**Hand-over note: visit to the welding automation dealer**

They equip steelwork shops, each station ordered for one named end customer. They expect 40 a year. They want a cantilever robotic welding workstation: a welding robot carried over the work from one side, leaving the other sides open for the crane.

**Work**
- Beams and ribbed plate on the floor, up to 7.5 m long and 1.5 m wide, with seams from floor level to 1.5 m.
- The crane sets parts down within 50 mm of their marks. The station must find the joints itself, then repeat within 0.5 mm at the wire.
- End to end of a 7.5 m beam in 20 s.
- MIG at 450 A, 60% duty, two shifts. Wire comes from a bulk drum.
- Nine axes under one motion controller, for their offline programming.
- 12 kg at the tool flange, which must be ISO 9409-1-63-4-M6 for their torches.

**Site**
- 13.5 m of floor for the machine's bed. The slab is uneven by 10 mm.
- Crane underside at 6 m.
- At most 7.5 t in all, and no piece over 6 m long, because of the goods door.
- 380 V three-phase, 37 kW, and air at 6 bar.
- Spatter and grinding dust everywhere.

**Safety**
- Nothing may drop when the power fails. One customer has had that.
- ISO 10218 and IEC 60204-1 apply.

**Money**
They can sell at about €140,000, so our build cost must stay under €95,000, welding set included.

**Our side**
We have plate and sheet work, welding, machining and assembly in house. Foundries, forges, moulders, heat treaters, gear cutters, platers and electronics assemblers are within reach, as are the usual catalogue suppliers.

---

**1. Three slides carry a six-axis arm.**
The arm should keep one good posture along the whole seam, so the slides alone must cover 7.5 × 1.5 × 1.5 m. A column travels on a floor track (X), a boom climbs the column (Z), and a carriage runs along the boom (Y). Travel between buffers is 8,955 mm on X, 1,550 mm on Z and 1,800 mm on Y. Another 250 mm on Z would let the arm reach the crane. With the six joints of the arm, that makes nine axes.

**2. The arm hangs upside down.**
At its lowest, the boom's underside is 2,380 mm above the floor, clear of the work.
- An arm standing on the 465 mm high boom would have its shoulder at 3,310 mm. It reaches 1,875 mm to the wrist and about 700 mm more to the wire, so it would miss the floor by over 700 mm.
- Hung below, its shoulder is at 1,878 mm and the floor is in reach.

We build the arm around bought reducers and motors. A complete bought arm would normally bring its own controller, and the dealer wants one for all nine axes.

**3. The overhang decides the guides.**
Estimated masses are 2,345 kg for carriage, column and gear, 1,010 kg for saddle and boom, and 370 kg for Y carriage, arm and payload.
- *Track.* With the arm fully out, the first mass taken midway between the rails and the second at the boom's middle, the front rail carries 52 kN and the rear rail is lifted by 15 kN. Plain wheels would tip. Size 45 profile rails hold both ways, and one block, rated 77.6 kN, could take the whole front load. Two M10 anchors hold each of the twenty feet. Their pull-out strength in the customer's slab is to be tested.
- *Column.* The boom's moment is about 27 kN m. Over the 980 mm between the end blocks that is 28 kN, or 14 kN for each of two size 35 blocks rated 49.5 kN.

**4. Closed boxes for column and boom.**
The boom is 440 × 465 mm, of 12 and 10 mm plate, so I = 6.3 × 10⁸ mm⁴. Y carriage, arm and payload, 3.6 kN at 2.69 m, bend it by FL³/3EI = 0.18 mm. The column is 600 mm wide and 510 mm deep at the top. With the boom raised, its lean under that load adds about 0.4 mm at the arm. This sag repeats, so calibration and the seam finder can remove it. Laser-cut plate needs no patterns, which serves the cost aim.

**5. Racks, and no counterweight.**
A 63 mm ball screw 9 m long would whip at about 150 rev/min, which is 50 mm/s on a 20 mm lead. X needs about 400 mm/s, so it gets a rack.

The lifted mass is about 1,380 kg. A counterweight would bring the station from 6,400 to 7,780 kg, over the limit. The motor therefore carries the load, and a resistor takes the energy of lowering: 13.5 kN × 0.15 m/s = 2.0 kW for 10 s, against 3 kW for 15 s.

If the power fails, the Z motor's brake holds 25 N m × 50 / 0.048 m = 26 kN. Two spring-applied rail clamps hold 20 kN independently.

**6. What each axis needs and has.**

| Axis | Needs | Has |
|---|---|---|
| X | 5.9 kN to stop 3.7 t from 470 mm/s in 70 mm | 35 N m × 15 × 0.94 / 0.045 m = 10.97 kN, rated at 10.9 kN |
| Z | 13.5 kN | 19 × 50 × 0.94 / 0.048 = 18.6 kN |
| Y | 0.4 kN at 1 m/s² | 10.4 kN |
| J1 | acceleration only | 940 N m |
| J2 | 861 N m (estimate) | 1,000 N m |
| J3 | 303 N m (estimate) | 360 N m |
| J4 | 20.7 N m, J5's load with the wrist bent 90° | 76 N m |
| J5 | 20.7 N m (estimate) | 22 N m |
| J6 | 12 kg up to 110 mm off axis | 13 N m |

Y is far stronger than it needs to be. It shares pinion, drive plate and gearbox size with X, which saves separate parts at 40 a year.

**7. Iron for the base and lower arm, aluminium for the other housings.**
The base does not swing, so it is cast iron. The lower arm is iron too: its waist is only 86 × 59 mm, and iron is stiffer than aluminium. Elbow and forearm are A356-T6, to spare J2 and J3. So is the turret, to keep weight off the boom. All five are sand cast with draft, since 40 a year would not repay dies.

The J5 and J6 motors sit in the forearm and drive by belts, which keeps them off the wrist. The 20 mm torch cable runs through the forearm and the flange's 40 mm bore.

**8. Thick leads are divided to suit the drag chains.**
Chain cables need a bend of 7.5 diameters. A single 21 mm work return would need R158, but the X chain has R105. Only 45 mm remains between chain and deck, which allows R127 at most. The welding lead and the work return each become four 35 mm² cores of 12.5 mm. At the X chain's R105 that is 8.4 diameters, and at the Y chain's R110 it is 8.8. Shelves separate welding current from servo and data lines.

**9. Finding the joint, and surviving the spatter.**
A scanning camera on the boom locates the part. A laser seam finder beside the torch measures each joint before the arc is struck. Flame-resistant bellows cover the guides, and a central pump oils a brush on each rack. The wire drum rides on the X carriage. Two assist feeders push the wire through the chains to the feeder on the elbow.

**10. A track that passes the door and can be levelled.**
The track is two sections of 5,375 mm, dowelled and bolted, with rail joints staggered so that a rail bridges the splice. Each foot has an M24 stud with a levelling nut and a locking nut. They give 11 mm of adjustment on full thread.

**11. A console beyond the arm's reach.**
The wire's tip reaches 2,740 mm from J1's axis, which comes within 1,155 mm of the track's middle. It can therefore pass 2,740 − 1,155 = 1,585 mm behind that middle. A console on castors could be left under the boom, with its operator under the arm. So it has none: four M10 studs hold it to the floor behind the track, where the operator faces the cell. Its back is 2,458 mm from the track's middle, which leaves 873 mm for the guard.

**Making**
- *Track, carriages, column, saddle, boom:* S355 and S235, laser cut or sawn, welded and stress-relieved. Only then are the seats milled, leaving 3 mm shoulders that locate rails and racks. The seats are then ground.
- *Covers, trays, cabinet, console:* mostly DC01, laser cut and folded. The glide decks are bare stainless.
- *Arm castings:* heat treated, then machined. Walls and cores are shaped for draft.
- *Wrist, nose, forearm hub:* 6061, turned, then milled or drilled. The tool flange is turned C45.
- *Guard tubes in J1 and J4:* turned from 6061 tube and hard anodised for their seal lips.
- *Rack pinions and spur gears:* 16MnCr5, turned, hobbed, case-hardened and ground in the bore or seat.
- *Drive plates:* laser cut, ground parallel and bored.
- *Blocks, flags, lugs:* sawn bar. The levelling feet are turned.
- *Interface board:* FR4, from an electronics assembler.
- *Bought:* rails, racks, gearboxes, reducers, motors, bevel gears, chains, bellows, drives, welding set, sensors.

**Assembly**
1. Join, level and anchor the track. Fit its rails and rack.
2. Run on the X blocks and fit the carriage. Set the pinion mesh with the jack screw. Then bolt on the track's tapered ends, whose tip plates would have barred the blocks' way.
3. Bolt down the column with ten M20 screws.
4. Fit saddle, lift drive and boom, then the Y carriage and split box.
5. Build the arm on the bench. Dowel and bolt it under the Y carriage.
6. Mount torch, feeder, welder, cooler, cleaner and cabinet.
7. Lay chains and cables, then fit bellows and hood. Set the console on its four floor studs outside the guard, bolt it down and connect it.

For service, the bellows peel off hook-and-loop tape, and each slide drive comes out on its plate once its covers are off. The boom must be propped before the Z drive is removed. The X drive stands under the welder, so the welder and its shelf must come off first.

**Check against the brief**
- Nine axes, one controller: met, six on its own amplifier and three drives on EtherCAT. Offline programming: not shown; the dealer must name the software, and its link to the controller has to be proven.
- Work envelope: met by the slides, which give 8,715 × 1,760 × 1,510 mm between limit switches. Torch access to low seams on the far side of tall parts is to be tested.
- Other sides open for the crane: met, the arm can park 8,715 − 7,500 = 1,215 mm beyond the beam's end.
- 7.5 m in 20 s: met, 7.5 / 0.47 + 0.3 = 16.3 s.
- Finding parts 50 mm off, 0.5 mm at the wire: to be tested.
- 12 kg payload: to be tested. J5 has only 6% in hand, so heavy tools must sit close to the flange: 22 / (12 × 9.81) = 187 mm from J5's axis is 87 mm beyond it, and the wrist's own weight, still to be deducted, shortens that.
- Tool flange: met, four M6 on a 63 mm circle, 40 mm pilot bore, 6 mm dowel.
- 450 A: met, source and torch are rated 500 A. 60% duty over two shifts: to be tested. The guides' life has to be worked out from the yearly travel.
- Wire from a bulk drum: missed as yet. The drum's plate and the assist feeders are there, but the model has no conduit from the drum to the first feeder. Its route past the welder has to be worked out from the height of the drum and its hood; then the feeding is to be tested.
- Bed 13.5 m: met, 11,892 mm. Height 6 m: met by the column, 5,150 mm, and by the arm. Turned upwards from the raised boom, with J2 on its hard stop, it reaches 3.43 m to the shoulder + 0.72 + 1.09 + 0.72 = 5.96 m. The lift's buffer, squeezed by half, takes 20 of the 40 mm left. With the lift's upper stop 250 mm higher the arm could reach about 6.2 m, with only the controller to keep it off the crane. The 1,510 mm between the limit switches still covers the seams. Longest piece 6 m: met, 5,375 mm.
- Slab uneven by 10 mm: not surely met. The 1 mm to spare must also take up the beams' unmilled foot flanges, so the feet need longer M24 threads. The feet go 4.5 mm up and 6.5 mm down, so the track's height must be set from a survey of the slab.
- 7.5 t: 6,400 kg estimated, plus the wire drum; to be tested on the scales.
- 380 V: met, welder, cooler and transformer are made for it, and it is only 5% under the drives' 400 V. 37 kW: kept by a power limit, which is to be tested. The welder takes about 28 kW (31 kVA at 0.9) and the nine motors 17 kW, 45 kW in all, so full arc and every drive at full power cannot coincide. The 0.9 is a guess, so at commissioning we set the controller to hold all other loads to 37 − 31 = 6 kW while the arc burns; fast moves wait until the arc is out.
- Air at 6 bar: met, the torch cleaner runs on it.
- No drop on power failure: the lift's brake alone, or its two clamps together, are sized above the load. The arrest, and the holding torque of the arm's own brakes, are to be tested.
- Spatter and dust: to be tested.
- ISO 10218, IEC 60204-1: to be tested, after a risk assessment and once the joints below have their limits.
- €95,000: not costed; the parts list must be priced before release. Plate weldments, sand castings and the shared X and Y drive parts serve it.

Weak spots, still open:
- J1, J4, J5 and J6 have no hard stops; the controller alone limits them. They need safety-rated limits or stops; on J1 and J4, which turn 360°, and on J6, which turns 720°, any stops must be trailing ones.
- The arm's motors give their rated torque only up to about 3,000 rev/min (2.5 kW / 8 N m = 312 rad/s). That is 110°/s of J2's 160°/s, and 180°/s of J5's 360°/s. Loaded moves of all six joints must be held to 3,000 rev/min at the motor unless the motors' torque curves allow more.

design.py (build123d, millimetres) builds the pieces and their assembly, and ends with product, the parts list, where each made piece names the folder of its shop programs. Its other words: bodies: what moves as one, the first standing still; joins: how the copies of a body hold; joints: a tree, each at 0 in the pose drawn; stops: copies that meet at the end of a range; couples: gears, screws, belts and cables; cables: drawn only; order: each copy with the way it comes from, and how far; show: about six seconds of the product at work; stands: false if it is held, hung or bolted down; mounted: what a wall, door or bench holds; beside: lies by the product; slings: cloth or cord fast to two bodies; yearly: how many are made in a year; spec: the ratings, loads, sizes and flows of such a product; drives: what moves each axis; tools: tool points with their payload. Part 1 of 7:

FILE: design.py
"""Nine-axis cantilever welding workstation: floor track (X), column (Z), boom (Y) and an inverted six-axis arm."""
import functools
import math
from bisect import bisect
from contextlib import contextmanager
from itertools import accumulate
from types import SimpleNamespace as Sizes

from build123d import *


# ---- Standard faces of bought units
GUIDE_45 = Sizes(w=45, h=38, pitch=105, screw=12, length=45, sink=17, top=60, gap=9.5, wide=120, body=86, flange=22, steel=97, long=139, holes=(80, 100), thread=12)  # profile rail 45, flanged block
GUIDE_35 = Sizes(w=34, h=29, pitch=80, screw=8, length=30, sink=12, top=48, gap=7.5, wide=100, body=68, flange=18, steel=80, long=112, holes=(62, 82), thread=10)  # profile rail 35, flanged block
SERVO_X = Sizes(frame=180, spigot=114.3, circle=200, screw=12, flange=18, long=305, shaft=35, reach=70, key=10)
SERVO_Z = Sizes(**{**vars(SERVO_X), "long": 200})
SERVO_Y = Sizes(frame=130, spigot=110, circle=145, screw=8, flange=14, long=190, shaft=22, reach=55, key=6)
SERVO_100 = Sizes(frame=100, spigot=95, circle=115, screw=8, flange=12, long=160, shaft=19, reach=45, key=6)
SERVO_80 = Sizes(frame=80, spigot=70, circle=90, screw=6, flange=10, long=155, shaft=19, reach=35, key=6)
SERVO_60 = Sizes(frame=60, spigot=50, circle=70, screw=5, flange=8, long=125, shaft=14, reach=30, key=5)
SERVO_40 = Sizes(frame=40, spigot=30, circle=46, screw=4, flange=6, long=105, shaft=8, reach=20, key=0)
GEARBOX_142 = Sizes(frame=142, spigot=130, seat=130, circle=165, screw=10, flange=15, long=135, nose=100, shaft=40, splines=18, collar=50, plate=(240, 170, 19), plate_screws=(200, 120))  # shaft DIN 5480 W40 x 2 x 18
GEARBOX_210 = Sizes(frame=210, spigot=180, seat=180.15, circle=250, screw=12, flange=20, long=135, nose=150, shaft=55, splines=26, collar=70, plate=(310, 220, 24), plate_screws=(270, 170))  # shaft DIN 5480 W55 x 2 x 26
SPLINE_MODULE, SPLINE_TIP, SPLINE_PLAY = 2, 0.2, 0.01  # DIN 5480: room over the tips; off each flank of the shaft
REDUCER_1 = Sizes(od=250, flange=22, circle=226, count=12, screw=10, body=200, depth=25, face=45, out=180, out_circle=150, out_count=8, out_screw=12, shaft=80, bore=68, hub=98, tail=33, hub_circle=83, hub_screw=5, ratio=36.75)
REDUCER_2 = Sizes(od=208, flange=20, circle=190, count=16, screw=8, body=172, depth=28, face=45, out=140, out_circle=112, out_count=12, out_screw=10, shaft=34, bore=0, tail=44, ratio=161)
REDUCER_3 = Sizes(od=159, flange=16, circle=145, count=12, screw=6, body=130, depth=24, face=38, out=98, out_circle=76, out_count=12, out_screw=8, shaft=32, bore=0, tail=58, ratio=141)
REDUCER_4 = Sizes(od=147, flange=11, circle=132, count=12, screw=5, body=115, depth=32.5, face=25, out=97, out_circle=72, out_count=12, out_screw=5, shaft=44, bore=36, hub=54, tail=41, hub_circle=45, hub_screw=4, ratio=50)
REDUCER_5 = Sizes(od=84, flange=7, circle=74, count=8, screw=3, body=64, depth=14, face=20, out=54, out_circle=25, out_count=8, out_screw=4, shaft=8, bore=0, tail=34, ratio=100)
REDUCER_6 = Sizes(**{**vars(REDUCER_5), "tail": 30, "pilot": 14, "ratio": 50})
PITCH = {3: 0.5, 4: 0.7, 5: 0.8, 6: 1, 8: 1.25, 10: 1.5, 12: 1.75, 16: 2, 20: 2.5, 24: 3}  # ISO metric coarse
CLEAR = {3: 3.4, 4: 4.5, 5: 5.5, 6: 6.6, 8: 9, 10: 11, 12: 13.5, 16: 17.5, 20: 22}  # ISO 273 medium
HEAD = {3: 5.5, 4: 7, 5: 8.5, 6: 10, 8: 13, 10: 16, 12: 18, 16: 24, 20: 30}  # ISO 4762
SOCKET = {3: 2.5, 4: 3, 5: 4, 6: 5, 8: 6, 10: 8, 12: 10, 16: 14, 20: 17}
HEXAGON = {6: (10, 4, 5.2), 8: (13, 5.3, 6.8), 10: (16, 6.4, 8.4), 12: (18, 7.5, 10.8), 16: (24, 10, 14.8), 24: (36, 15, 21.5)}  # across flats, ISO 4017 head, ISO 4032 nut
KEY_RISE = {5: 2, 6: 2.5, 10: 3}  # DIN 6885, above the shaft
BACKLASH, BEARING_GRIP, SLIP = 0.08, 0.01, 0.02  # modules off each tooth; interference of an inner ring; play of an outer ring or a dowel that slides
PLAY, PILOT_PLAY = 0.04, 0.2  # off each spigot; off the pilot of the forearm
SET_SCREW, PINION_HUB, PINION_SCREW_Z = 5, 8, -3.5
LEAD_IN = 0.5
CLINCH_HOLE = 5.4  # self-clinching nut M4
SWITCH_PITCH = 1  # IEC 60947-5-2 barrel M12
PANEL_HOLE, PANEL_NOTCH = 22.5, (3.2, 24.2)  # IEC 60947-5-1 buttons, for panels of 1 to 6
GLAND_HOLE = 50.5
SHEET = 2

# ---- Track
SECTION, GAUGE = 5375, 840
BEAM_W, BEAM_LOW, BEAM_TOP, RAIL_Z = 175, 100, 355, 360
FOOT_FLANGE, TOP_FLANGE, WEB, END_PLATE, RIB = 20, 20, 8, 15, 10
WEB_Z = (BEAM_LOW + FOOT_FLANGE, BEAM_TOP - TOP_FLANGE)
FOOT_PITCH, FOOT_OUT, RIB_SPAN = 1175, 48, 180
FOOT = Sizes(d=84, t=10, cone=(42, 20), neck=34, relief=38, thread=47, top=148, hole=25, pilot=(20, 6), collar=(72, 25))
FOOT_ANCHORS = 62  # two M10 studs, set in the floor from a template before the track is lowered
SPLICE = [(y, z) for y in (-55, 55) for z in (150, 200, 250, 300)]
SPLICE_DOWELS, DOWEL = [(-55, 175), (55, 275)], (12, 30)
X_RAILS = {"X rail": 37 * GUIDE_45.pitch, "Short X rail": 28 * GUIDE_45.pitch}
X_RAIL_LINE = ("X rail", "X rail", "Short X rail")  # laid from opposite ends on the two beams: the joints are staggered, and a rail bridges the splice
TIE, TIE_WALL, TIE_PITCH = 100, 6, 1270
EXTENSION, EXTENSION_T, EXTENSION_ROOT, EXTENSION_KNEE, TIP_Z, TIP_T = 565, 5, 20, 130, (290, 490), 6
POST, POST_W, POST_Y, POST_TOP, POST_BUFFER_Z = 60, 80, 268, 495, 455
POST_X, POST_FOOT = SECTION / 2 + 2 * TIE_PITCH, (TIE, 140, 20)
BUFFER_D, TRACK_BUFFER_D, BUFFER_L = 50, 80, 40
TROUGH = Sizes(w=172, h=110, long=SECTION / 2 - TIE_PITCH, feed=520, port=(150, 152))

# ---- The three slides. Each has its own frame: x along the travel, z = 0 on the rails' seat, the origin under the carriage.
PAD, DATUM, SEAT_ROOM = 15, 3, 2  # the seats of rails, racks and blocks are milled DATUM deep after welding, which leaves their datum shoulder
CARRIAGE_X, CARRIAGE_L, CARRIAGE_W, DECK_BACK, DECK_TOP, DECK_T, WALL = -830, 1360, 1020, 550, 190, 22, 20
CROSS_WALLS = (-670, -330, -60, 670)
X_END = POST_X - POST / 2 - BUFFER_L - CARRIAGE_L / 2
X = Sizes(guide=GUIDE_45, rails=(-GAUGE / 2, GAUGE / 2), rail=sum(X_RAILS[name] for name in X_RAIL_LINE), rail_x=-CARRIAGE_X, blocks=(-570, -170, 570), plate=26, screw=30, module=3, teeth=30, rack=1060, rack_x=-CARRIAGE_X, drive=(160, 304), servo=SERVO_X, gearbox=GEARBOX_142, ratio=15,
          travel=(-X_END - CARRIAGE_X, X_END - CARRIAGE_X), floor=BEAM_TOP - RAIL_Z, pads=(6, 10), switches=((20, -362), (420, -362), (200, -478)), box=(80, 138))
Z = Sizes(guide=GUIDE_35, rails=(-200, 200), rail=3040, rail_x=700, blocks=(-490, 70, 490), plate=36, screw=40, module=4, teeth=24, rack=160, rack_x=370, drive=(-330, 0), servo=SERVO_Z, gearbox=GEARBOX_210, ratio=50,
          travel=(-200, 1350), floor=-PAD, pads=(2, 1), switches=((-510, 132), (-140, 125), (-140, -125)), stop_y=-88, strikes=(-400, 400), box=(-526, -60), earth=(-130, -50))  # the upper stop keeps the arm, turned upwards, below the crane
Y = Sizes(guide=GUIDE_35, rails=(-152, 152), rail=2400, rail_x=50, blocks=(-150, 150), plate=21, screw=25, module=3, teeth=30, rack=212, rack_x=70, drive=(0, 0), servo=SERVO_Y, gearbox=GEARBOX_142, ratio=50,
          travel=(-855, 945), floor=-PAD, pads=(1, 1), switches=((-180, 88), (180, 88), (0, 108)), stop_y=0, strikes=(-80, 110), box=(-165, -50), earth=(0, -190))
RAIL_PAD_W, RACK_SINK, RACK_PITCH = 60, 9, 125
JUNCTION, JUNCTION_SCREWS, LEAD_HOLE = (64, 36, 24), 52, 14
DRIVE_HOLE, NOSE_ROOM, PINION_GAP = 15, 10, 2
JACK_OUT, JACK_LUG, THRUST, THRUST_GAP, WASHER_T = 22, (40, 20, 24), (20, 60, 30), 0.1, 2.5
BRUSH_OUT, BRUSH_L = 45, 80
STOP_BLOCK, STOP_Z, STRIKER, FLAG = (40, 50, 58), 18, (30, 50, GUIDE_35.top - DATUM), (40, 16, 30)
TRACK_FLAG = 240
FRAME_T, FABRIC, CUFF_T = 3, 0.8, 2
# Way covers. A pleat is two webs of `fold`; it opens to 1.7 folds and shuts to two layers of cloth. `hems` are the levels at which the two legs end.
#   Track: 412 pleats open to 9800 and shut to 665; at the buffers the carriage leaves them 780.
#   Column: 46 pleats open to 2190 and shut to 80; the saddle leaves 247 below and 595 above, and draws them out to 2145.
#   Boom: 33 pleats open to 1960 and shut to 57; the carriage leaves 107 inside and 100 outside, and draws them out to 1907.
X_BELLOWS = Sizes(y=(-90, 90), z=(0, 115), hems=(0, 0), rise=0, cuff=14, fold=14, pleats=412, drawn=(40, 14))
Z_BELLOWS = Sizes(y=(-296, 296), z=(-10, 87), hems=(-10, -10), rise=0, cuff=6, fold=28, pleats=46, drawn=(45, 6))
Y_NARROW = Sizes(y=(-207, -97), z=(-10, 72), hems=(-10, -10), rise=0.6, cuff=13, fold=35, pleats=33, drawn=None)  # the hems rise inward, over the rail's pad
Y_WIDE = Sizes(**{**vars(Y_NARROW), "y": (27, 210), "hems": (35, -10)})  # its lower leg ends above the rack and the pinion
X_FRAME_SCREWS, Z_FRAME_SCREWS, Y_FRAME_SCREWS = [(-25, 75), (25, 75)], [(-240, 57), (0, 57), (240, 57)], [(-222, 60), (-50, 60), (228, 60)]
EDGE_SCREWS = [(x, 128) for x in (-600, -200, 200, 600)]
DRUM_AT, DRUM_D, DRUM_T, DRUM_BOSS = (480, -290), 440, 25, (200, 20)

# ---- Column: the origin is the middle of its front face, on the deck
COLUMN_X, COLUMN_Y, COLUMN_W, COLUMN_H = -1160, -140, 600, 4600
COLUMN_DEEP, COLUMN_SLIM, KINK = 650, 510, (1585, 1845)
COLUMN_T, FRONT_T, FLANGE_T, DIAPHRAGM_T = 12, 15, 29, 10
COLUMN_FLANGE, COLUMN_WINDOW = ((-350, 350), (-80, 690)), ((-220, 220), (50, 560), 25)
COLUMN_BOLTS = [(x, y) for x in (-325, 325) for y in (-45, 190, 425, 660)] + [(x, -45) for x in (-110, 110)]
LOW_DIAPHRAGMS, HIGH_DIAPHRAGMS = (400, 800, 1200, 1550), (1900, 2300, 2700, 3100, 3500, 3900, 4300)
CABLE_PORT = Sizes(at=(130, 150), d=150, back=(120, 150), high=(310, 2400), high_d=140)
WIRE_INLET, FRAME_EARTH = (305, 1400), (260, 150)
ASSIST = Sizes(w=80, long=115, high=130, axis=100, nipple=12, screws=[(-48, -25), (48, -25)])
DECK_PORT, HOSE_AT, CHAIN_WAY_TOP = (-215, 0), (55, -260), 130
GUARD_Z, GUARD_OUT, GUARD_SCREWS = (800, 1010), 105, [(x, 788) for x in (-250, 0, 250)]
GUIDE_SCREWS = [(30, 1100 + 680 * k) for k in range(6)]
SHELF = Sizes(long=640, out=340, top=480, drop=120, t=6, screws=[(x, -60) for x in (-220, 0, 220)], feet=(560, 220))
SMALL_SHELF = Sizes(long=340, out=270, top=1050, drop=120, t=6, screws=[(x, -60) for x in (-120, 0, 120)], feet=(280, 180))
SHELF_Y, BACK_SHELF_X, SMALL_SHELF_X = 380, -25, 130
TRANSFORMER = Sizes(long=340, deep=240, high=380, glands=[(-40, 70), (40, 70)], gland=20)
RESISTOR = Sizes(at=(-140, 1220), long=486, w=92, deep=120, cage=436, foot=2, gland=20, screws=(64, 462))
WELDER_H = 520
UNIT_L, UNIT_SOCKETS = 620, [(y, z) for z in (60, 130, 200) for y in (-105, -35, 35, 105)]
CLEANER = Sizes(x=0, z=380, tilt=30, screws=(110, 200), seat=(-170, -10), bolts=[(-26, 84), (26, 84)], spindle=-58, rods=84, shelf=-100, head=140, cutter=[(2, -124), (34, -124)], tray=[(-28, -26), (28, -26)], regulator=(0, -42), ports=(-125, -30))

# ---- Saddle and boom
SADDLE_Z, SADDLE_L, SADDLE_W = 2600, 1180, 592
BOOM_FLANGE, BOOM_WINDOW = ((-30, 590), (-275, 275)), ((60, 360), (-140, 140), 50)
BOOM_BOLTS = [(x, y) for x in (0, 145, 280, 415, 560) for y in (-248, 248)]
CLAMP_X, CLAMP_SCREWS = -210, (40, 70)
SKIRT_SCREWS = [(x, 285) for x in (-540, -180, 180, 540)]
VENT_BOX = Sizes(x=(-565, -90), w=500, z=455, bevel=50, lip=24, port=(-160, 170), port_d=90)
VENT_SCREWS = [(x, y) for x in (VENT_BOX.x[0] - 14, VENT_BOX.x[1] + 14) for y in (-180, 180)]
OILER_AT, OILER_SCREWS = (-285, 145), (116, 60)
PUMP = Sizes(d=100, long=105, flange=(136, 80), cup=58, socket=14)
DISTRIBUTOR = Sizes(at=(-305, 305), size=(112, 56), deep=40, screws=[(-48, 0), (48, 0)])
BOOM_L, BOOM_W, BOOM_Y, BOOM_SIDE, BOOM_T = 3000, 440, (-222, 243), 12, 10
CARRIER_Y, CARRIER_Z, CARRIER_W = -2010, 2802, 440
BOOM_ROOT = CARRIER_Y - (COLUMN_Y - PAD - GUIDE_35.top - Z.plate - FLANGE_T)
BOOM_TIP = BOOM_ROOT + BOOM_L
BOOM_Z = (-PAD - BOOM_W, -PAD)
BELLOWS_START, STOP_PLATE, END_SCREWS = -1185, 6, [(y, -45) for y in (-170, 10, 190)]
HOOD = [(-237, 468), (-12, 468), (256, 277), (256, Y.guide.top + Y.plate)]
CHEEK_T, CHEEK_HOLE, ARM_PLATE_T, ARM_OUT, ARM_HOLE = 15, ((-24, 277), 105), 22, 265, 200
MAST, MAST_WALL, MAST_X, MAST_TOP = 60, 6, -110, 530
SHIELD, SHIELD_SCREWS = [(-135, 450, 6), (-135, 400, 6), (70, 400, 10), (70, 325, 6), (540, 325, 6), (540, 450, 6)], [(MAST_X, y) for y in (412, 438)]
HOOD_ASSIST, HOOD_WAY = (-110, 177), ((-135, 60), (40, 205))
SPLIT_BOX = Sizes(at=(62, 200), size=(84, 60, 102), gland=9, screws=[(18, y) for y in (-42, 42)], levels=(82, 62, 42, 22), inlets={"welding lead": -30, "hose package": -12},
                  outlets={"welding lead": (24, -15), "hose package": (24, 15)})
X_CHAIN = Sizes(w=160, h=50, inside=(144, 38), r=105, link=100, bend=7, upper=2850, lower=2020, sag=100, feet=120, lift=1, storeys=2)
Z_CHAIN = Sizes(w=100, h=55, inside=(90, 48), r=200, link=45, bend=14, upper=820, lower=330, sag=0, feet=70, lift=8, storeys=3)
Y_CHAIN = Sizes(w=120, h=60, inside=(104, 48), r=110, link=60, bend=7, upper=490, lower=430, sag=0, feet=140, lift=1, storeys=3)
CHAIN_END = Sizes(long=60, floor=3, screws=(-44, -20), mouth=150)
CHAIN_SHELF = 2
Y_CHAIN_Z, Y_TRAY, Y_TRAY_W = -115, (-150, 995), 172
Y_CHAIN_Y = BOOM_Y[1] + SHEET + Y_CHAIN.h / 2 + 2 * Y_CHAIN.r + Y_CHAIN.lift
Y_TRAY_SCREWS = [(x, Y_CHAIN_Z + z) for x in (-100, 420, 945) for z in (-72, 72)]
Z_CHAIN_AT = (385, -175, 2260)  # its moving end, from the column's origin
Z_TRAY_W, Z_TRAY_SCREWS = 150, [(310, z) for z in (2700, 3350, 4000)]
CAMERA_AT, CAMERA_SCREWS, BOOM_PORT, Y_CHAIN_PORT = (700, 0), (340, 50), (BOOM_ROOT + 100, -112), -410

# ---- Cabinet: x across its front, y up, z out from its back
CABINET = Sizes(w=600, h=655, d=410, y=180, z=855, bar=(50, 20), door=((-210, 300), (133, 653)), plinth=(120, 40))
CABINET_BOLTS = [(x, y) for x in (-170, 215) for y in (175, 615)]
DOOR = Sizes(deep=14, gap=1, lap=20, relief=6, opens=197, seal=(7, 17, 13.5))  # the seal, from and to the door's edge, and its free height: it is squeezed to 12
HINGES_Y, LOCK_AT = (215, 571), (-163, 393)
DOOR_GRIP, DOOR_HOOK, SPACER, PANEL_T = (10, 505), (-70, 545), 10, 5
LIFTING_EYES = [(x, z) for x in (-265, 265) for z in (40, 370)]
EARTH_AT, EARTH_BAR, EARTH_SCREWS, SHELL_EARTH, DOOR_EARTH = (148, 180), (100, 12, 7), [(-43, 0), (43, 0)], (100, 70), (220, 200)
BREAKER = (54, 90, 110)
CONTROLS_X, CONTROLS_Y = -255, (545, 440, 375)
FAN_AT, FAN_CUT, FAN_SCREWS = (265, 300), 150, 170
OUTLET_AT = (520, 200)
GLANDS = [(70, 300), (70, 200), (450, 300), (70, 100)]
MODULES = {"X drive": (-110, 510), "Z drive": (-10, 510), "Y drive": (90, 510), "Arm controller": (-45, 292), "Power supply": (173, 520), "Safety relay": (235, 520), "Contactor": (170, 365), "Second contactor": (238, 365)}
DRIVE_SIZE, CONTROLLER_SIZE, SUPPLY_SIZE, RELAY_SIZE, CONTACTOR_SIZE = (90, 200, 200), (270, 180, 260), (60, 130, 125), (45, 130, 115), (65, 100, 120)
BOARD, BOARD_AT, BOARD_SCREWS, STANDOFF = (140, 80, 1.6), (180, 245), [(x, y) for x in (-65, 0, 65) for y in (-35, 35)], 10
BOARD_STRIPS = {"Board top": 25, "Board bottom": -25}

# ---- Console: the origin is on the floor under the middle of its front
CONSOLE_AT, CONSOLE_W, CONSOLE_FLOOR, KNEE_Z = (0, 2800), 540, 12, 935
DESK_ANGLE, DESK_L, DESK_DEEP = 50, 430, 85
WAIST, FOOT_DEEP, HIP_Z, HUMP, HUMP_Z = 125, 260, (510, 605), 250, (722, 840)
CONSOLE_ANCHORS = [(x, y) for x in (-240, 240) for y in (-17, 275)]  # M10 studs, set in the floor from a template before the console is lowered
BEZEL_W, BEZEL_T, BEZEL_ARCH, SCREEN, SCREEN_AT = 496, 15, 55, (455, 280), 245
BUTTONS = [(-90, 52), (0, 52), (95, 52)]
BUTTON_WELL, BUTTON_WEB = 46, 4
BEZEL_SCREWS = [(x, y) for x in (-238, 238) for y in (70, 400)]
CHIN_SCREWS = [(-150, 895), (150, 895)]
DRAWER_W, DRAWER_Z, DRAWER_L, DRAWER_OUT, SLIDE_T = 450, (742, 820), 220, 150, 13
SLIDE_Z, BEARER_WALL, BEARER_WAY, CONSOLE_GLAND = 782, 4, 95, (100, 130)
HATCH, HATCH_Z, HATCH_SCREWS = (400, 260), 330, (380, 240)
GUARD_SOCKETS = [(-100, 130), (-30, 130)]  # for the cell's gate switch or light curtain, and for the enabling switch

# ---- Arm, drawn upright: x forward, z from the base to the shoulder
SHOULDER, LOWER_ARM, ELBOW_OFFSET, FOREARM, WRIST = (150, 465), 780, 165, 1082, 100
POSE = {"J1": -8.5, "J2": 41, "J3": -16.5, "J4": 0, "J5": -80, "J6": 0}
RANGE = {"J1": (-180, 180), "J2": (-105, 155), "J3": (-163, 86), "J4": (-180, 180), "J5": (-135, 135), "J6": (-360, 360)}
DRAFT = 2
BASE = Sizes(foot=375, foot_t=24, bolts=310, niche=60, room=296, top=172, ceiling=130, seat=150, box_x=-200, box_w=200, box_h=145, port=(130, 102), port_z=72, port_screws=(164, 112), dowels=[(100, 160), (-100, -160)])
BASE_ROWS = [(18, -186, 186, -186, 186, (3.2, 5), 0), (34, -177, 177, -185, 175, (2.8, 5), 0), (60, -169, 169, -184, 167, (2.4, 5), 0), (110, -165, 165, -182, 163, (2.1, 4.5), 0), (BASE.top, -162, 162, -180, 161, (2, 3.6), 0)]
SOCKETS = {"J1 and J2": (-42, 0), "J3 to J6": (42, 0)}
TUBE_1, TUBE_4 = Sizes(d=65, wall=2, long=124, seat=12), Sizes(d=34, wall=1.5, long=102, seat=10)
TUBE_LEAD_IN = (1, 3)  # deep and long, for the seal's lip
SEAL_1, SEAL_4, SEAL_6, SEAL_CAP, SEAL_LIP = (65, 80, 8), (34, 46, 8), (45, 52, 4), (35, 4), 0.2  # DIN 3760: shaft, bore, width
# Hard stops: a cast lug (from, to, width) meets the head of a screw on that radius, OVERRUN degrees beyond each end of the controller's range
HARD_STOPS = {"J2": Sizes(lug=(120, 150, 24), radius=136, screw=16, spot=30, seat=-79, tip=87), "J3": Sizes(lug=(94, 116, 20), radius=104, screw=12, spot=24, seat=-84, tip=87)}
OVERRUN = 2
GLUE_GAP = 0.1
TURRET = Sizes(rim=334, rim_t=9, low=175, top=272, pad=266, room=250, wall=12, pinion_angle=130, pinion_room=50, pinion_wall=8, barrel=234, skirt=-85, seat=-45, motor=5, well=146)
TURRET_ROWS = [(TURRET.low, -160, 160, -160, 160, (2, 2), 0), (215, -160, 160, -158, 160, (2, 2), 0), (265, -160, 172, -136, 150, (2.1, 2.5), 0), (320, -120, 200, -88, 116, (2.3, 4.5), 0),
               (385, -35, 240, -78, 72, (2.5, 5), 0), (463, 30, 270, -74, 40, (2.4, 5), 0), (584, 30, 270, -74, 40, (2.4, 5), 0)]
TURRET_NOTCH = [(-200, TURRET.top + 1), (46, TURRET.top + 1, 12), (20, 480), (-200, 480)]  # for the J1 motor and the cables
LOWER_ROWS = [(-100, -100, 100, 94, 162, 3.5, 128), (0, -100, 100, 94, 162, 3.5, 128), (110, -80, 82, 99, 166, 3.2, 128), (240, -54, 64, 106, 171, 3, 128), (400, -38, 58, 110, 173, 3, 128),
              (580, -31, 55, 111, 170, 3, 128), (690, -42, 62, 108, 163, 3.2, 128), (LOWER_ARM, -72, 72, 102, 154, 3.5, 128), (LOWER_ARM + 72, -72, 72, 102, 154, 3.5, 128)]
LOWER_WALL, LOWER_BOW = 9, 8
CLAMPS, CLAMP_Z, CLAMP_SPAN, CLAMP_H = (205, 470), 178, 67, 50
WINGS = Sizes(root=(240, 435, 14), tip=(305, 405, 8), apart=74, top=222)  # they shield the hoses
HUBS = (Sizes(x=0, reducer=REDUCER_2, face=90, floor=110, rim=170, mouth=134, cover=162), Sizes(x=LOWER_ARM, reducer=REDUCER_3, face=100, floor=118, rim=166, mouth=92, cover=116))
ELBOW_CAP = Sizes(at=(680, LOWER_BOW), d=72, hole=60, high=12, seat=168, floor=142)
PILOT = 3
ELBOW = Sizes(barrel=178, skirt=-95, seat=-62, motor=2, well=116, nose=168, tail=116, back=90, roll_seat=159, front=180, cheek=-60, bracket=[(50, 103), (50, 131)])
NECK = [(-40, -10), (60, -52), (170, 104), (170, 214), (112, 222), (44, 206), (6, 140), (-56, 60)]
NECK_FACETS = [(-90, 34), (-66, 2), (0, 0), (14, 1), (30, 20)]  # y, and how far the outline is drawn in there
PINION_FACETS = [(0, 0), (75, 2.6), (102, 20)]
NECK_POCKET = [(-120, 86), (37, 86, 8), (89, 34, 6), (128, 92, 6), (83, 98, 4), (83, 260), (-120, 260)]
HUB_D, HUB_T, HUB_CIRCLE, HUB_SPIGOT, ROOT_T = 150, 25, 132, 104, 14
ROOT_POCKET = Sizes(long=95, wide=16, floor=54)  # one for each screw of the hub
FOREARM_ROOT = ELBOW.roll_seat + REDUCER_4.face + HUB_T
FOREARM_ROWS = [(FOREARM_ROOT + 6, -56, 56, -56, 56, 2, 0), (330, -55, 55, -55, 55, 2.3, 0), (480, -48, 48, -48, 48, 2.9, 0), (630, -51, 51, -46, 46, 3.3, 0), (710, -63, 63, -47, 47, 3.6, 0), (775, -70, 70, -48, 48, 4, 0)]
FLARE_ROWS = [(FOREARM_ROOT, -HUB_D / 2, HUB_D / 2, -HUB_D / 2, HUB_D / 2, 2, 0), (262, -64, 64, -64, 64, 2, 0)]
FORK = Sizes(start=767, r=52, side=75, gap=45, throat=875, wall=7, cover=25, relief=(875, 1034, 76), way=84)
BELT_5, BELT_6, PULLEY_TEETH, BELT_PITCH, BELT_W, PULLEY_Y, BELT_MID = 255, 315, 30, 3, 6, 79.5, 11  # HTD 3M
COVER_SCREWS = [(x, z) for x in (797, 920, 1040) for z in (-44, 44)]
COVER_CROWN = [(0, 0), (8, 1.5), (15, 5.5), (21, 13), (FORK.cover, 24)]  # height, and how far the outline is drawn in there
COVER_ROOM, COVER_SEAT, COVER_NOTCH = [(0, 15), (9, 16.5), (16, 21), (FORK.cover - 4, 31)], 7, 8
MOTOR_PLATE, MOTOR_PLATE_SCREWS = (50, 66, 3), (14, 54)
WRIST_D, WRIST_SIDE, WRIST_SEAT, WRIST_FLOOR, WRIST_SLOT, BEND_SEAT, TWIST_SEAT = 104, 43, 50, 33, (16, 40), 61, 65
GEAR_ROOM = Sizes(pinion=60.5, pinion_floor=27.5, wheel=71, wheel_floor=22.5, access=33)
NOSE = Sizes(d=80, flange=8, spigot=8, front=87, bore=55, circle=88, notch=10)
SIDE_BEARING, REAR_BEARING, FRONT_BEARING = (50, 62, 6), (45, 58, 7), (50, 65, 7)  # 6710, 6809, 6810
SPUR_1, SPUR_4 = Sizes(module=2, pinion=20, wheel=80, wide=18, long=23), Sizes(module=1.5, pinion=30, wheel=54, wide=12, long=14)
BEVEL = Sizes(module=1.5, pinion=38, wheel=45, wide=7, hub=57, pin=(4, 8), pin_at=36)
TOOL = Sizes(d=80, t=11, circle=63, screw=6, bore=40, dowel=(6, 16))  # ISO 9409-1-63-4-M6
TORCH = Sizes(mount=160, nut=(212, 249), bend=530, angle=47, neck=115, nozzle=110, wire=15, d=20)
SENSOR = Sizes(t=6, x=(242, 328), w=90, z=(-134, -78), screws=[(262, 0), (302, 0)], foot=[(116, 0), (142, 0)], flat=-36, plugs=[(20, -100), (-20, -100)], plug=(16, 56))
FEEDER = Sizes(t=8, x=(-385, -170), y=(-72, 68), z=(55, 195), level=118, wide=60, screws=[(x, z) for x in (-335, -235) for z in (102, 134)], box=-18)
HOSE_BRACKET = Sizes(t=6, screws=[(-70, -80), (-105, -80)], end=(-150, -225))
SWING_PLUGS, SHOULDER_PLUGS = [(-70, -50), (-50, -70)], 124  # to fill and drain the grease
ELBOW_PLUGS, ROLL_PLUGS = 100, 72  # likewise
MOTOR_BOX, MOTOR_BOX_SOCKETS = (96, 60, 36), [(-37, -18), (-37, 18), (37, -18), (37, 18)]
EYE_X, EYE_Z, EYE_BOSS = 395, -112, -60

# ---- Materials and finishes
# A356 castings are brought to T6 before they are machined: 8 h at 540 C, quenched in hot water, 4 h at 155 C. Iron castings are stress relieved at 550 C.
# Track sections, carriages, column, saddle and boom are stress relieved after welding (600 C, 2 h, cooled in the furnace); their seats are milled and ground after that.
S355, S235, DC01, IRON, A356, AL = "structural steel S355", "mild steel S235", "steel DC01", "cast iron", "aluminium A356", "aluminium 6061-T6"
YELLOW, BRIGHT_YELLOW, BLUE, ARM_BLUE, CREAM = "#d2b428 paint", "#f5dc50 paint", "#1f6fb8 paint", "#2f74d8 paint", "#e2e1d2 paint"
BLACK, GREY, CHARCOAL = "#1c1c1e paint", "#9a989c paint", "#3a3a3e paint"


# ---- Features. `axis` is the way a feature runs; its places are given on the other two axes, in the order x, y, z.
CUT = Mode.SUBTRACT


def spot(axis, u, v, w):
    return {"x": (w, u, v), "y": (u, w, v), "z": (u, v, w)}[axis]


def span(size, middle=0):
    return (middle - size / 2, middle + size / 2)


def polar(radius, angle, at=(0, 0)):
    return (at[0] + radius * math.cos(math.radians(angle)), at[1] + radius * math.sin(math.radians(angle)))


def ring(d, count, start=0, at=(0, 0)):
    return [polar(d / 2, start + 360 * k / count, at) for k in range(count)]


def corners(size, at=(0, 0)):
    return [(u, v) for u in span(size[0], at[0]) for v in span(size[1], at[1])]


def row(pitch, count, middle=0):
    return [middle + pitch * (k - (count - 1) / 2) for k in range(count)]


def oblong(u, v, radius=0):
    return [(u[0], v[0], radius), (u[1], v[0], radius), (u[1], v[1], radius), (u[0], v[1], radius)]


def outline(points, level=0, axis="z"):
    """A sketch through points; a third number rounds that corner."""
    face = Face(Wire.make_polygon([spot(axis, *p[:2], level) for p in points]))
    for p in points:
        if len(p) > 2 and p[2]:
            face = face.fillet_2d(p[2], [face.vertices().sort_by_distance(spot(axis, *p[:2], level))[0]])
    return face


def prism(points, between, axis="z", mode=Mode.ADD, taper=0):
    way = Vector(spot(axis, 0, 0, between[1] - between[0]))
    face = outline(points, between[0], axis)
    extrude(face if face.normal_at().dot(way) > 0 else -face, amount=way.length, dir=way.normalized(), taper=taper, mode=mode)


def block(x, y, z, mode=Mode.ADD):
    with Locations((sum(x) / 2, sum(y) / 2, sum(z) / 2)):
        Box(abs(x[1] - x[0]), abs(y[1] - y[0]), abs(z[1] - z[0]), mode=mode)


def boss(d, between, at=((0, 0),), axis="z", mode=Mode.ADD):
    with Locations(*[spot(axis, u, v, sum(between) / 2) for u, v in at]):
        Cylinder(d / 2, abs(between[1] - between[0]), rotation={"x": (0, 90, 0), "y": (90, 0, 0), "z": (0, 0, 0)}[axis], mode=mode)


def holes(d, between, at=((0, 0),), axis="z"):
    boss(d, between, at, axis, CUT)


def slots(long, wide, between, at, angle=0):
    with BuildSketch(Plane.XY.offset(between[0]), mode=Mode.PRIVATE) as sketch:
        with Locations(*at):
            SlotOverall(long, wide, rotation=angle)
    extrude(sketch.sketch, amount=between[1] - between[0], mode=CUT)


def turned(profile, at=(0, 0), axis="z", mode=Mode.ADD):
    """Revolves (radius, place along the axis[, corner radius]) about an axis through `at`."""
    along, out = Vector(spot(axis, 0, 0, 1)), Vector(spot(axis, 1, 0, 0))
    plane = Plane(spot(axis, *at, 0), x_dir=out, z_dir=out.cross(along))
    revolve(plane * outline(profile), Axis(plane.origin, along), mode=mode)


def seat(d, mouth, floor, at=(0, 0), axis="z"):
    """A bore with a lead-in at its mouth."""
    turned([(0, mouth), (d / 2 + LEAD_IN, mouth), (d / 2, mouth + math.copysign(LEAD_IN, floor - mouth)), (d / 2, floor), (0, floor)], at, axis, CUT)


def beside(points, by):
    """The line through points, moved to its left, and the way it turns at each point."""
    ways = [(Vector(*b) - Vector(*a)).normalized() for a, b in zip(points, points[1:])]
    pairs = list(zip([ways[0], *ways], [*ways, ways[-1]]))
    moved = [Vector(*p) + Vector(-a.Y - b.Y, a.X + b.X) * (by / (1 + a.dot(b))) for p, (a, b) in zip(points, pairs)]
    return [(p.X, p.Y) for p in moved], [a.cross(b).Z for a, b in pairs]


def folded(points, between, axis="z", t=SHEET, radius=None):
    """Sheet that lies to the left of the line through points, bent at each of them."""
    inside = radius or (t if t < 3 else 1.5 * t)
    other, turns = beside(points, t)
    bend = lambda turn: 0 if abs(turn) < 1e-6 else inside + t * (turn > 0)
    prism([(*p, bend(k)) for p, k in zip(points, turns)] + [(*p, bend(-k)) for p, k in zip(other, turns)][::-1], between, axis)


def keyway_top(d, key):
    return d / 2 + KEY_RISE[key] + 0.3


def keyed_bore(d, key, between):
    holes(d, between)
    block((0, keyway_top(d, key)), span(key), between, CUT)


def gear(module, teeth, between):
    """Involute teeth of 20 degrees, one of them on +x."""
    pitch, pressure = module * teeth / 2, math.radians(20)
    base, root, tip = pitch * math.cos(pressure), pitch - 1.25 * module, pitch + module
    involute = lambda a: math.tan(a) - a
    half = lambda r: math.degrees((math.pi / 2 - BACKLASH) / teeth + involute(pressure) - involute(math.acos(min(base / r, 1))))
    foot = root + 0.22 * module
    start, edges = max(base, foot), []
    for k in range(teeth):
        at = lambda r, side, n=k: (*polar(r, 360 * n / teeth + side * half(r)), between[0])
        for side in (-1, 1):
            edges.append(Edge.make_three_point_arc(at(start, side), at((start + tip) / 2, side), at(tip, side)))
            if foot < base:
                edges.append(Edge.make_line(at(foot, side), at(start, side)))
        edges += [Edge.make_line(at(tip, -1), at(tip, 1)), Edge.make_three_point_arc(at(foot, 1), at(root, 0, k + 0.5), at(foot, -1, k + 1))]
    extrude(Face(Wire(edges)), amount=between[1] - between[0], dir=(0, 0, 1))


# ---- Sculpted links: lofts through rows of sections
def section(x, y0, y1, z0, z1, n, mid, slope, side):
    """The outline across X at x: y0 to y1 wide at height mid, z0 to z1 high. n: 2 an ellipse, 3 full, 6 nearly square; (above, below) if they differ. Both halves lean in from mid by slope, the draft."""
    y, half, edges = (y0 + y1) / 2, (y1 - y0) / 2, []
    for high, power in zip((z1 - mid, z0 - mid), n if isinstance(n, tuple) else (n, n)):
        if abs(high) < 1e-6:
            edges.append(Edge.make_line((x, y1, mid), (x, y0, mid)))
            continue
        lean = min(slope * abs(high), 0.6 * half)
        turns = [k * math.pi / 400 for k in range(401)]
        rise = [abs(math.sin(t)) ** (2 / power) if 0 < k < 400 else 0 for k, t in enumerate(turns)]
        fine = [Vector(x, y + (half - lean * r) * math.copysign(abs(math.cos(t)) ** (2 / power), math.cos(t)), mid + high * r) for t, r in zip(turns, rise)]
        run = [0, *accumulate((b - a).length for a, b in zip(fine, fine[1:]))]
        spots = [(bisect(run, s := run[-1] * k / 12) - 1, s) for k in range(1, 12)]
        points = [fine[0], *(fine[i] + (fine[i + 1] - fine[i]) * ((s - run[i]) / (run[i + 1] - run[i])) for i, s in spots), fine[-1]]
        ways = [Vector(0, -lean, way * high).normalized() * (run[-1] / 12) for way in (1, -1)]
        edges.append(Edge.make_spline(points, ways, parameters=list(range(13)), scale=False))
    return Wire([edges[side < 0], Edge.make_line((x, y0, mid), (x, y1, mid))] if side else edges)


def rounded(s, depth, how):
    """Rows that close the end s over depth: a "dome", a barrel about "y" or "z" (which narrows at its tip, for draft), or "flat" with an edge of that radius."""
    x, y0, y1, z0, z1, n, mid = s
    y, out = (y0 + y1) / 2, []
    for f in (0.12, 0.2, 0.3, 0.4, 0.5, 0.6, 0.7, 0.8, 0.87, 0.93, 0.97, 0.99, 1):
        fy, fz = {"dome": (f, f), "y": (1, f), "z": (f, 1 - (1 - f) ** 4 * 1.3), "flat": (1, 1)}[how]
        edge = abs(depth) * (1 - f) * (how == "flat")
        out.append((x + depth * (1 - math.sqrt(1 - f * f)), y + (y0 - y) * fy + edge, y + (y1 - y) * fy - edge, mid + (z0 - mid) * fz + edge, mid + (z1 - mid) * fz - edge, n, mid))
    return out


def even(rows):
    """Rows at even steps, on curves that pass through the given ones and never overshoot them: a loft through uneven sections bulges."""
    flat = [(*r[:5], *(r[5] if isinstance(r[5], tuple) else (r[5], r[5])), r[6]) for r in rows]
    steps = [math.hypot(b[0] - a[0], max(abs(v - u) for u, v in zip(a[1:5], b[1:5]))) for a, b in zip(flat, flat[1:])]
    rates = [[(v - u) / h for u, v in zip(a, b)] for a, b, h in zip(flat, flat[1:], steps)]
    slopes = [rates[0], *([2 * p * q / (p + q) if p * q > 0 else 0 for p, q in zip(a, b)] for a, b in zip(rates, rates[1:])), rates[-1]]
    out, count = [], min(max(round(sum(steps) / 15), 20), 40)
    for i in range(count):
        s, k = i * sum(steps) / (count - 1), 0
        while k < len(steps) - 1 and s > steps[k]:
            s, k = s - steps[k], k + 1
        t, h = s / steps[k], steps[k]
        r = [(1 + 2 * t) * (1 - t) ** 2 * a + t * (1 - t) ** 2 * h * p + t * t * (3 - 2 * t) * b + t * t * (t - 1) * h * q for a, b, p, q in zip(flat[k], flat[k + 1], slopes[k], slopes[k + 1])]
        out.append((*r[:5], (r[5], r[6]), r[7]))
    return out


def laid(rows, wall, start, end, past):
    rows = [(*r[:5], r[5] if len(r) > 5 else 2.5, r[6] if len(r) > 6 else (r[3] + r[4]) / 2) for r in rows]
    if wall:
        slope = lambda k, i: (rows[min(k + 1, len(rows) - 1)][i] - rows[max(k - 1, 0)][i]) / (rows[min(k + 1, len(rows) - 1)][0] - rows[max(k - 1, 0)][0])
        rows = [(r[0], *(r[i] + wall * math.hypot(1, slope(k, i)) * (1 if i % 2 else -1) for i in range(1, 5)), *r[5:]) for k, r in enumerate(rows)]
    for way, how in ((1, start), (-1, end)):
        first, rest = (rows[0], rows[1:]) if way > 0 else (rows[-1], rows[-2::-1])
        first = (first[0] + way * (wall if how else -past * bool(wall)), *first[1:])
        rows = ((rounded(first, way * max(how[0] - wall, 1), how[1]) if how else [first]) + rest)[::way]
    return even(rows)


def body(rows, wall=0.0, start=None, end=None, side=0, past=1.0, draft=1.5, at=Plane.XY):
    """A smooth solid along X through rows (x, y0, y1, z0, z1, n, mid); n and mid may be left off; mid = z0 (a flat bottom) is for solid bodies with square or dome ends only.
    start, end: (depth, "dome", "y", "z" or "flat") closes that end inside the first or last x, round or with an edge radius, and the next row lies further in than depth; None cuts it square and leaves it open.
    With wall: the room inside, which runs past an open end. side: 1 or -1 gives only what lies above or below mid; a room then reaches 1 past it, so that a half shell is the one less the other. at: where X, Y and Z lie."""
    rows = [(*r[:6], r[6] - side * bool(wall)) for r in laid(rows, wall, start, end, past)]
    near = [(rows[max(k - 1, 0)], rows[min(k + 1, len(rows) - 1)]) for k in range(len(rows))]
    steep = [min(math.hypot(1, max(abs(b[1] - a[1]), abs(b[2] - a[2])) / (b[0] - a[0])), 4) for a, b in near]
    return Solid.make_loft([at * section(*r, math.tan(math.radians(draft)) * s, side) for r, s in zip(rows, steep)])


# ---- The list of pieces
PIECES = {}


def made(name, material, finish):
    PIECES[name] = {"folder": name.lower().replace(" ", "_"), "material": material, "finish": finish}
    return functools.cache


def bought(name, sold_as, material, finish, grams=None, threads=(), **more):
    PIECES[name] = {"bought": sold_as, "material": material, "finish": finish, **({"grams": grams} if grams else {}), **({"threads": list(threads)} if threads else {}), **more}
    return functools.cache


def threads(d, between, at=((0, 0),), axis="z", male=False):
    return [{"male": male, "d": d, "pitch": PITCH[d], "from": spot(axis, u, v, between[0]), "to": spot(axis, u, v, between[1])} for u, v in at]


# ---- Screws and nuts
@functools.cache
def make_screw(d, length):
    with BuildPart() as screw:
        boss(d, (-length, 0))
        boss(HEAD[d], (0, d))
        prism(ring(SOCKET[d] / math.cos(math.pi / 6), 6), (0.45 * d, d), mode=CUT)
    return screw.part


@functools.cache
def make_button_screw(d, length):
    with BuildPart() as screw:
        turned([(0, -length), (d / 2, -length), (d / 2, 0), (0.9 * d, 0), (0.85 * d, 0.22 * d), (0.4 * d, 0.55 * d), (0, 0.55 * d)])
        prism(ring(0.7 * d, 6), (0.15 * d, d), mode=CUT)
    return screw.part


@functools.cache
def make_bolt(d, length):
    with BuildPart() as bolt:
        boss(d, (-length, 0))
        prism(ring(HEXAGON[d][0] / math.cos(math.pi / 6), 6), (0, HEXAGON[d][1]))
    return bolt.part


@functools.cache
def make_nut(d):
    with BuildPart() as nut:
        prism(ring(HEXAGON[d][0] / math.cos(math.pi / 6), 6), (0, HEXAGON[d][2]))
        Hole(d / 2)
    return nut.part


def thin_nut(d, across, high):
    with BuildPart() as nut:
        prism(ring(across / math.cos(math.pi / 6), 6), (0, high))
        Hole(d / 2)
    return nut.part


@bought("Lock nut M8", "ISO4035 M8", "steel", "zinc steel")
def make_lock_nut_m8():
    return thin_nut(8, 13, 4)


@bought("Lock nut M10", "ISO4035 M10", "steel", "zinc steel")
def make_lock_nut_m10():
    return thin_nut(10, 16, 5)


@bought("Lock nut M12", "ISO4035 M12x1", "steel", "zinc steel")
def make_lock_nut_m12():
    return thin_nut(12, 18, 6)


@bought("Washer M12", "ISO7089 M12", "steel", "zinc steel")
def make_washer_m12():
    with BuildPart() as washer:
        boss(24, (0, WASHER_T))
        holes(13, (0, WASHER_T))
    return washer.part


def dowel(d, long):
    with BuildPart() as pin:
        boss(d, (0, long))
        chamfer(pin.edges().filter_by(GeomType.CIRCLE), d / 20)
    return pin.part


@bought("Dowel", "ISO2338 12x30", "steel", "ground steel")
def make_dowel():
    return dowel(*DOWEL)


@bought("Flange dowel", "ISO2338 6x16", "steel", "ground steel")
def make_flange_dowel():
    return dowel(*TOOL.dowel)


@bought("Gear pin", "ISO2338 4x8", "steel", "ground steel")
def make_gear_pin():
    return dowel(*BEVEL.pin)


@bought("Clinch nut", "CLINCH M4", "steel", "zinc steel")
def make_clinch_nut():
    with BuildPart() as nut:
        turned([(2, -0.9), (CLINCH_HOLE / 2, -0.9), (CLINCH_HOLE / 2, 0), (3.95, 0), (3.95, 2), (2, 2)])
    return nut.part

def grommet(d, t):
    """Lines a hole of d in a wall of t."""
    with BuildPart() as lining:
        boss(d + 12, span(t + 3))
        holes(d - 4, span(t + 3))
        turned(oblong((d / 2, d), span(t)), mode=CUT)
    return lining.part


@bought("Column grommet", "edge guard band for 12 plate, in a hole of 150", "rubber", "black rubber")
def make_column_grommet():
    return grommet(CABLE_PORT.d, COLUMN_T)


@bought("Chain grommet", "edge guard band for 12 plate, in a hole of 140", "rubber", "black rubber")
def make_chain_grommet():
    return grommet(CABLE_PORT.high_d, COLUMN_T)


@bought("Cheek grommet", "edge guard band for 15 plate, in a hole of 105", "rubber", "black rubber")
def make_cheek_grommet():
    return grommet(CHEEK_HOLE[1], CHEEK_T)


@bought("Box grommet", "edge guard band for 2 sheet, in a hole of 90", "rubber", "black rubber")
def make_box_grommet():
    return grommet(VENT_BOX.port_d, SHEET)


# ---- Guides, racks, gearboxes and motors
def rail_holes(guide, length):
    return [(x, 0) for x in row(guide.pitch, int(length // guide.pitch))]


def rail_section(guide, play=0):
    w, waist, h = guide.w / 2 + play, 0.37 * guide.w + play, guide.h
    side = [(w, -play), (w, 0.45 * h), (waist, 0.58 * h), (waist, 0.68 * h), (w, 0.8 * h), (w, h + play)]
    return side + [(-y, z) for y, z in side[::-1]]


def rail(guide, length):
    with BuildPart() as bar:
        prism(rail_section(guide), span(length), "x")
        with Locations(*[(x, y, guide.h) for x, y in rail_holes(guide, length)]):
            CounterBoreHole(CLEAR[guide.screw] / 2, HEAD[guide.screw] / 2 + 0.5, guide.sink, guide.h)
    return bar.part


def guide_threads(guide):
    return threads(guide.thread, (guide.top, guide.top - guide.flange), corners(guide.holes))


def guide_block(guide):
    with BuildPart() as runner:
        block(span(guide.long), span(guide.body), (guide.gap, guide.top - 2))
        block(span(guide.steel), span(guide.wide), (guide.top - guide.flange, guide.top))
        prism(rail_section(guide, 0.05), span(guide.long), "x", CUT)
        holes(guide.thread, (guide.top - guide.flange, guide.top), corners(guide.holes))
    return runner.part


SOLD_45, SOLD_35 = "profile rail and carriage 45, flanged, 77.6 kN, with oil cartridge", "profile rail and carriage 35, flanged, 49.5 kN, with oil cartridge"


@bought("X rail", SOLD_45, "bearing steel", "ground steel", 40400)
def make_x_rail():
    return rail(X.guide, X_RAILS["X rail"])


@bought("Short X rail", SOLD_45, "bearing steel", "ground steel", 30600)
def make_short_x_rail():
    return rail(X.guide, X_RAILS["Short X rail"])


@bought("Z rail", SOLD_35, "bearing steel", "ground steel", 19200)
def make_z_rail():
    return rail(Z.guide, Z.rail)


@bought("Y rail", SOLD_35, "bearing steel", "ground steel", 15100)
def make_y_rail():
    return rail(Y.guide, Y.rail)


@bought("Large guide block", SOLD_45, "bearing steel", "ground steel", 2790, guide_threads(GUIDE_45))
def make_large_guide_block():
    return guide_block(GUIDE_45)


@bought("Guide block", SOLD_35, "bearing steel", "ground steel", 1560, guide_threads(GUIDE_35))
def make_guide_block():
    return guide_block(GUIDE_35)


@bought("Rail clamp", "spring-applied safety clamp for rail 35, released by 24 V, 10 kN", "steel", "blackened steel", 2000, threads(8, (GUIDE_35.top, GUIDE_35.top - 14), corners(CLAMP_SCREWS)))
def make_rail_clamp():
    with BuildPart() as clamp:
        block(span(100), span(96), (GUIDE_35.gap, GUIDE_35.top))
        prism(rail_section(GUIDE_35, 0.2), span(100), "x", CUT)
        holes(8, (GUIDE_35.top - 14, GUIDE_35.top), corners(CLAMP_SCREWS))
    return clamp.part


def rack_side(slide):
    return 10 * slide.module - 1


def rack_length(slide):
    return slide.rack * math.pi * slide.module


def rack_y(slide):
    """The pitch line."""
    return slide.drive[1] + slide.module * slide.teeth / 2


def rack_holes(slide, parts=1):
    """Eight to a length of whole teeth, so that the lengths butt at the pitch of the teeth."""
    count = round(rack_length(slide) / RACK_PITCH)
    return [(x, 6 * slide.module - 1) for x in row(rack_length(slide) / count, count // parts)]


def rack_back(slide):
    return rack_side(slide) - slide.module


def rack(slide):
    """Lengths of 1 m butted into one line; the pitch line is y = 0, with a gap at x = 0."""
    m, side, half, flank = slide.module, rack_side(slide), rack_length(slide) / 2, math.tan(math.radians(20))
    tooth = [(-(math.pi / 4 + 1.25 * flank), 1.25), (-(math.pi / 4 - flank), -1), (math.pi / 4 - flank, -1), (math.pi / 4 + 1.25 * flank, 1.25)]
    with BuildPart() as bar:
        prism([(-half, side - m), (-half, 1.25 * m), *[(-half + m * (math.pi * (k + 0.5) + u), m * v) for k in range(slide.rack) for u, v in tooth], (half, 1.25 * m), (half, side - m)], (0, side))
        with Locations(*[(x, y, side) for x, y in rack_holes(slide)]):
            CounterBoreHole(CLEAR[8] / 2, 7, RACK_SINK, side)
    return bar.part


@bought("X rack", "hardened rack module 3, 29 x 29, ten lengths of 106 teeth", "steel C45", "blackened steel")
def make_x_rack():
    return rack(X)


@bought("Z rack", "hardened rack module 4, 39 x 39, two lengths of 80 teeth", "steel C45", "blackened steel")
def make_z_rack():
    return rack(Z)


@bought("Y rack", "hardened rack module 3, 29 x 29, two lengths of 106 teeth", "steel C45", "blackened steel")
def make_y_rack():
    return rack(Y)


def servo_screws(servo, at=(0, 0)):
    return ring(servo.circle, 4, 45, at)


def servo_case(servo, hole=None):
    """Flange on z = 0; behind it the stator, the brake, and the encoder under its cap."""
    half, neck, cap = servo.frame / 2, 0.17 * servo.frame, -0.8 * servo.long
    with BuildPart() as case:
        prism(oblong(span(servo.frame), span(servo.frame), 0.07 * servo.frame), (-servo.flange, 0))
        prism([(half, neck), (neck, half), (-neck, half), (-half, neck), (-half, -neck), (-neck, -half), (neck, -half), (half, -neck)], (cap, -servo.flange))
        turned([(0, cap), (0.8 * half, cap), (0.8 * half, -servo.long, 0.15 * half), (0, -servo.long)])
        boss(servo.spigot - PLAY, (0, 2.5))
        block((0.6 * half, half), span(0.6 * half), (cap - 2, cap - 0.15 * servo.long))  # power and encoder sockets
        holes(0.5 * servo.frame + 1, (-0.55 * servo.long - 1, -servo.flange - 4))
        holes(servo.shaft + 0.1, (cap, 2.5))
        holes(hole or CLEAR[servo.screw], (-servo.flange, 0), servo_screws(servo))
    return case.part


def servo_rotor(servo):
    with BuildPart() as rotor:
        boss(servo.shaft, (-0.8 * servo.long + 1, servo.reach))
        boss(0.5 * servo.frame, (-0.55 * servo.long - 0.9, -servo.flange - 4.1))
        if servo.key:
            block((0, servo.shaft / 2 + KEY_RISE[servo.key]), span(servo.key), (0.35 * servo.reach, servo.reach - 2))
        else:
            block((servo.shaft / 2 - 0.5, servo.shaft), span(servo.shaft), (4, servo.reach), CUT)
    return rotor.part


MOTOR_X, MOTOR_Z, MOTOR_Y = [f"AC servo motor 400 V {power} kW {torque} N m, 24 V spring-applied brake {brake} N m, absolute encoder" for power, torque, brake in ((5.5, 35, 40), (3, 19, 25), (2, 10, 12))]
MOTOR_100, MOTOR_80, MOTOR_60, MOTOR_40 = [f"AC servo motor 200 V {rating}, 24 V brake, absolute encoder, shaft seal" for rating in ("2.5 kW 8 N m", "1 kW 3.2 N m", "400 W 1.27 N m", "100 W 0.32 N m")]


@bought("X motor", MOTOR_X, "steel", BLACK, 27000)
def make_x_motor():
    return servo_case(SERVO_X)


@bought("X rotor", MOTOR_X, "steel", "steel", 8000)
def make_x_rotor():
    return servo_rotor(SERVO_X)


@bought("Z motor", MOTOR_Z, "steel", BLACK, 15000)
def make_z_motor():
    return servo_case(SERVO_Z)


@bought("Z rotor", MOTOR_Z, "steel", "steel", 5400)
def make_z_rotor():
    return servo_rotor(SERVO_Z)


@bought("Y motor", MOTOR_Y, "steel", BLACK, 8800)
def make_y_motor():
    return servo_case(SERVO_Y)


@bought("Y rotor", MOTOR_Y, "steel", "steel", 2200)
def make_y_rotor():
    return servo_rotor(SERVO_Y)


@bought("Shoulder motor", MOTOR_100, "steel", BLACK, 6000)
def make_shoulder_motor():
    return servo_case(SERVO_100)


@bought("Shoulder rotor", MOTOR_100, "steel", "steel", 1250)
def make_shoulder_rotor():
    return servo_rotor(SERVO_100)


@bought("Elbow motor", MOTOR_80, "steel", BLACK, 2900)
def make_elbow_motor():
    return servo_case(SERVO_80)


@bought("Elbow rotor", MOTOR_80, "steel", "steel", 800)
def make_elbow_rotor():
    return servo_rotor(SERVO_80)


@bought("Roll motor", MOTOR_60, "steel", BLACK, 1300)
def make_roll_motor():
    return servo_case(SERVO_60)


@bought("Roll rotor", MOTOR_60, "steel", "steel", 400)
def make_roll_rotor():
    return servo_rotor(SERVO_60)


@bought("Wrist motor", MOTOR_40, "steel", BLACK, 520, threads(4, (0, -SERVO_40.flange), servo_screws(SERVO_40)))
def make_wrist_motor():
    return servo_case(SERVO_40, 4)


@bought("Wrist rotor", MOTOR_40, "steel", "steel", 140)
def make_wrist_rotor():
    return servo_rotor(SERVO_40)


def plate_top(slide):
    return slide.guide.top + slide.plate


def gearbox_reach(slide):
    return plate_top(slide) + slide.gearbox.plate[2] - PINION_GAP


def gearbox_case(slide):
    """Output flange on z = 0, the motor on top. The nose carries the output bearing through the slide's plate, towards the pinion."""
    servo, g, top = slide.servo, slide.gearbox, slide.gearbox.long
    nose = -g.plate[2] - slide.plate
    with BuildPart() as case:
        prism(oblong(span(g.frame), span(g.frame), 12), (0, g.flange))
        boss(g.spigot - PLAY, (-12, 0))
        boss(g.nose, (nose, 0))
        boss(g.frame - 2, (0, top - 25))
        prism(oblong(span(servo.frame), span(servo.frame), 12), (top - 25, top))
        holes(g.collar + 0.1, (nose, 40))
        holes(100, (9.9, 40.1))
        holes(servo.shaft + 26.2, (40, 46.1))
        holes(servo.shaft + 20.1, (45, top))
        holes(servo.spigot, (top - 4, top))
        holes(g.screw, (0, g.flange), ring(g.circle, 4, 45))
        holes(servo.screw, (top - 22, top), servo_screws(servo))
    return case.part


def spline_bore(g):
    return g.shaft - 2 * SPLINE_MODULE


def spline(g, shaft=False):
    """The outline of the broach for a DIN 5480 hub, or of its shaft; the flanks are straight"""
    middle = (g.shaft - SPLINE_MODULE) / 2
    root, tip = spline_bore(g) / 2 - SPLINE_TIP, g.shaft / 2 - SPLINE_TIP * shaft
    half = lambda r: 90 / g.splines - math.degrees(((r - middle) * math.tan(math.radians(30)) + SPLINE_PLAY * shaft) / middle)
    return [polar(r, 360 * k / g.splines + side * half(r)) for k in range(g.splines) for r, side in ((root, -1), (tip, -1), (tip, 1), (root, 1))]


def gearbox_output(slide):
    g, tip, shoulder = slide.gearbox, 1 - gearbox_reach(slide), 10 * slide.module - gearbox_reach(slide)
    with BuildPart() as shaft:
        turned([(0, shoulder), (g.collar / 2, shoulder), (g.collar / 2, 10), (49, 10), (49, 40), (0, 40)])
        prism(spline(g, shaft=True), (tip, shoulder))
        holes(12, (tip, tip + 28))
    return shaft.part


def gearbox_input(slide):
    servo, top = slide.servo, slide.gearbox.long
    with BuildPart() as hub:
        boss(servo.shaft + 26, (40.1, 46))
        boss(servo.shaft + 20, (46, top - 6))
        keyed_bore(servo.shaft, servo.key, (top - servo.reach - 1, top))
    return hub.part


def case_threads(slide):
    g = slide.gearbox
    return threads(slide.servo.screw, (g.long, g.long - 22), servo_screws(slide.servo)) + threads(g.screw, (0, g.flange), ring(g.circle, 4, 45))


def shaft_thread(slide):
    return threads(12, (1 - gearbox_reach(slide), 29 - gearbox_reach(slide)))


BOX_X, BOX_Z, BOX_Y = [f"planetary gearbox {s.gearbox.frame}, {s.ratio} to 1, {rating}, long bearing nose, splined shaft, for a {s.servo.frame} flange"
                       for s, rating in ((X, "500 N m, 12 kN radial"), (Z, "1500 N m, 21 kN radial"), (Y, "500 N m, 12 kN radial"))]


@bought("X gearbox", BOX_X, "steel", GREY, 14000, case_threads(X))
def make_x_gearbox():
    return gearbox_case(X)


@bought("X gearbox output", BOX_X, "steel", "steel", 3300, shaft_thread(X))
def make_x_gearbox_output():
    return gearbox_output(X)


@bought("X gearbox input", BOX_X, "steel", "steel", 1000)
def make_x_gearbox_input():
    return gearbox_input(X)


@bought("Z gearbox", BOX_Z, "steel", GREY, 40000, case_threads(Z))
def make_z_gearbox():
    return gearbox_case(Z)


@bought("Z gearbox output", BOX_Z, "steel", "steel", 5000, shaft_thread(Z))
def make_z_gearbox_output():
    return gearbox_output(Z)


@bought("Z gearbox input", BOX_Z, "steel", "steel", 1000)
def make_z_gearbox_input():
    return gearbox_input(Z)


@bought("Y gearbox", BOX_Y, "steel", GREY, 13000, case_threads(Y))
def make_y_gearbox():
    return gearbox_case(Y)


@bought("Y gearbox output", BOX_Y, "steel", "steel", 3100, shaft_thread(Y))
def make_y_gearbox_output():
    return gearbox_output(Y)


@bought("Y gearbox input", BOX_Y, "steel", "steel", 750)
def make_y_gearbox_input():
    return gearbox_input(Y)


def rack_pinion(slide):
    with BuildPart() as pinion:
        gear(slide.module, slide.teeth, (0, 10 * slide.module))
        seat(spline_bore(slide.gearbox), 10 * slide.module, 0)
        prism(spline(slide.gearbox), (0, 10 * slide.module), mode=CUT)
    return pinion.part
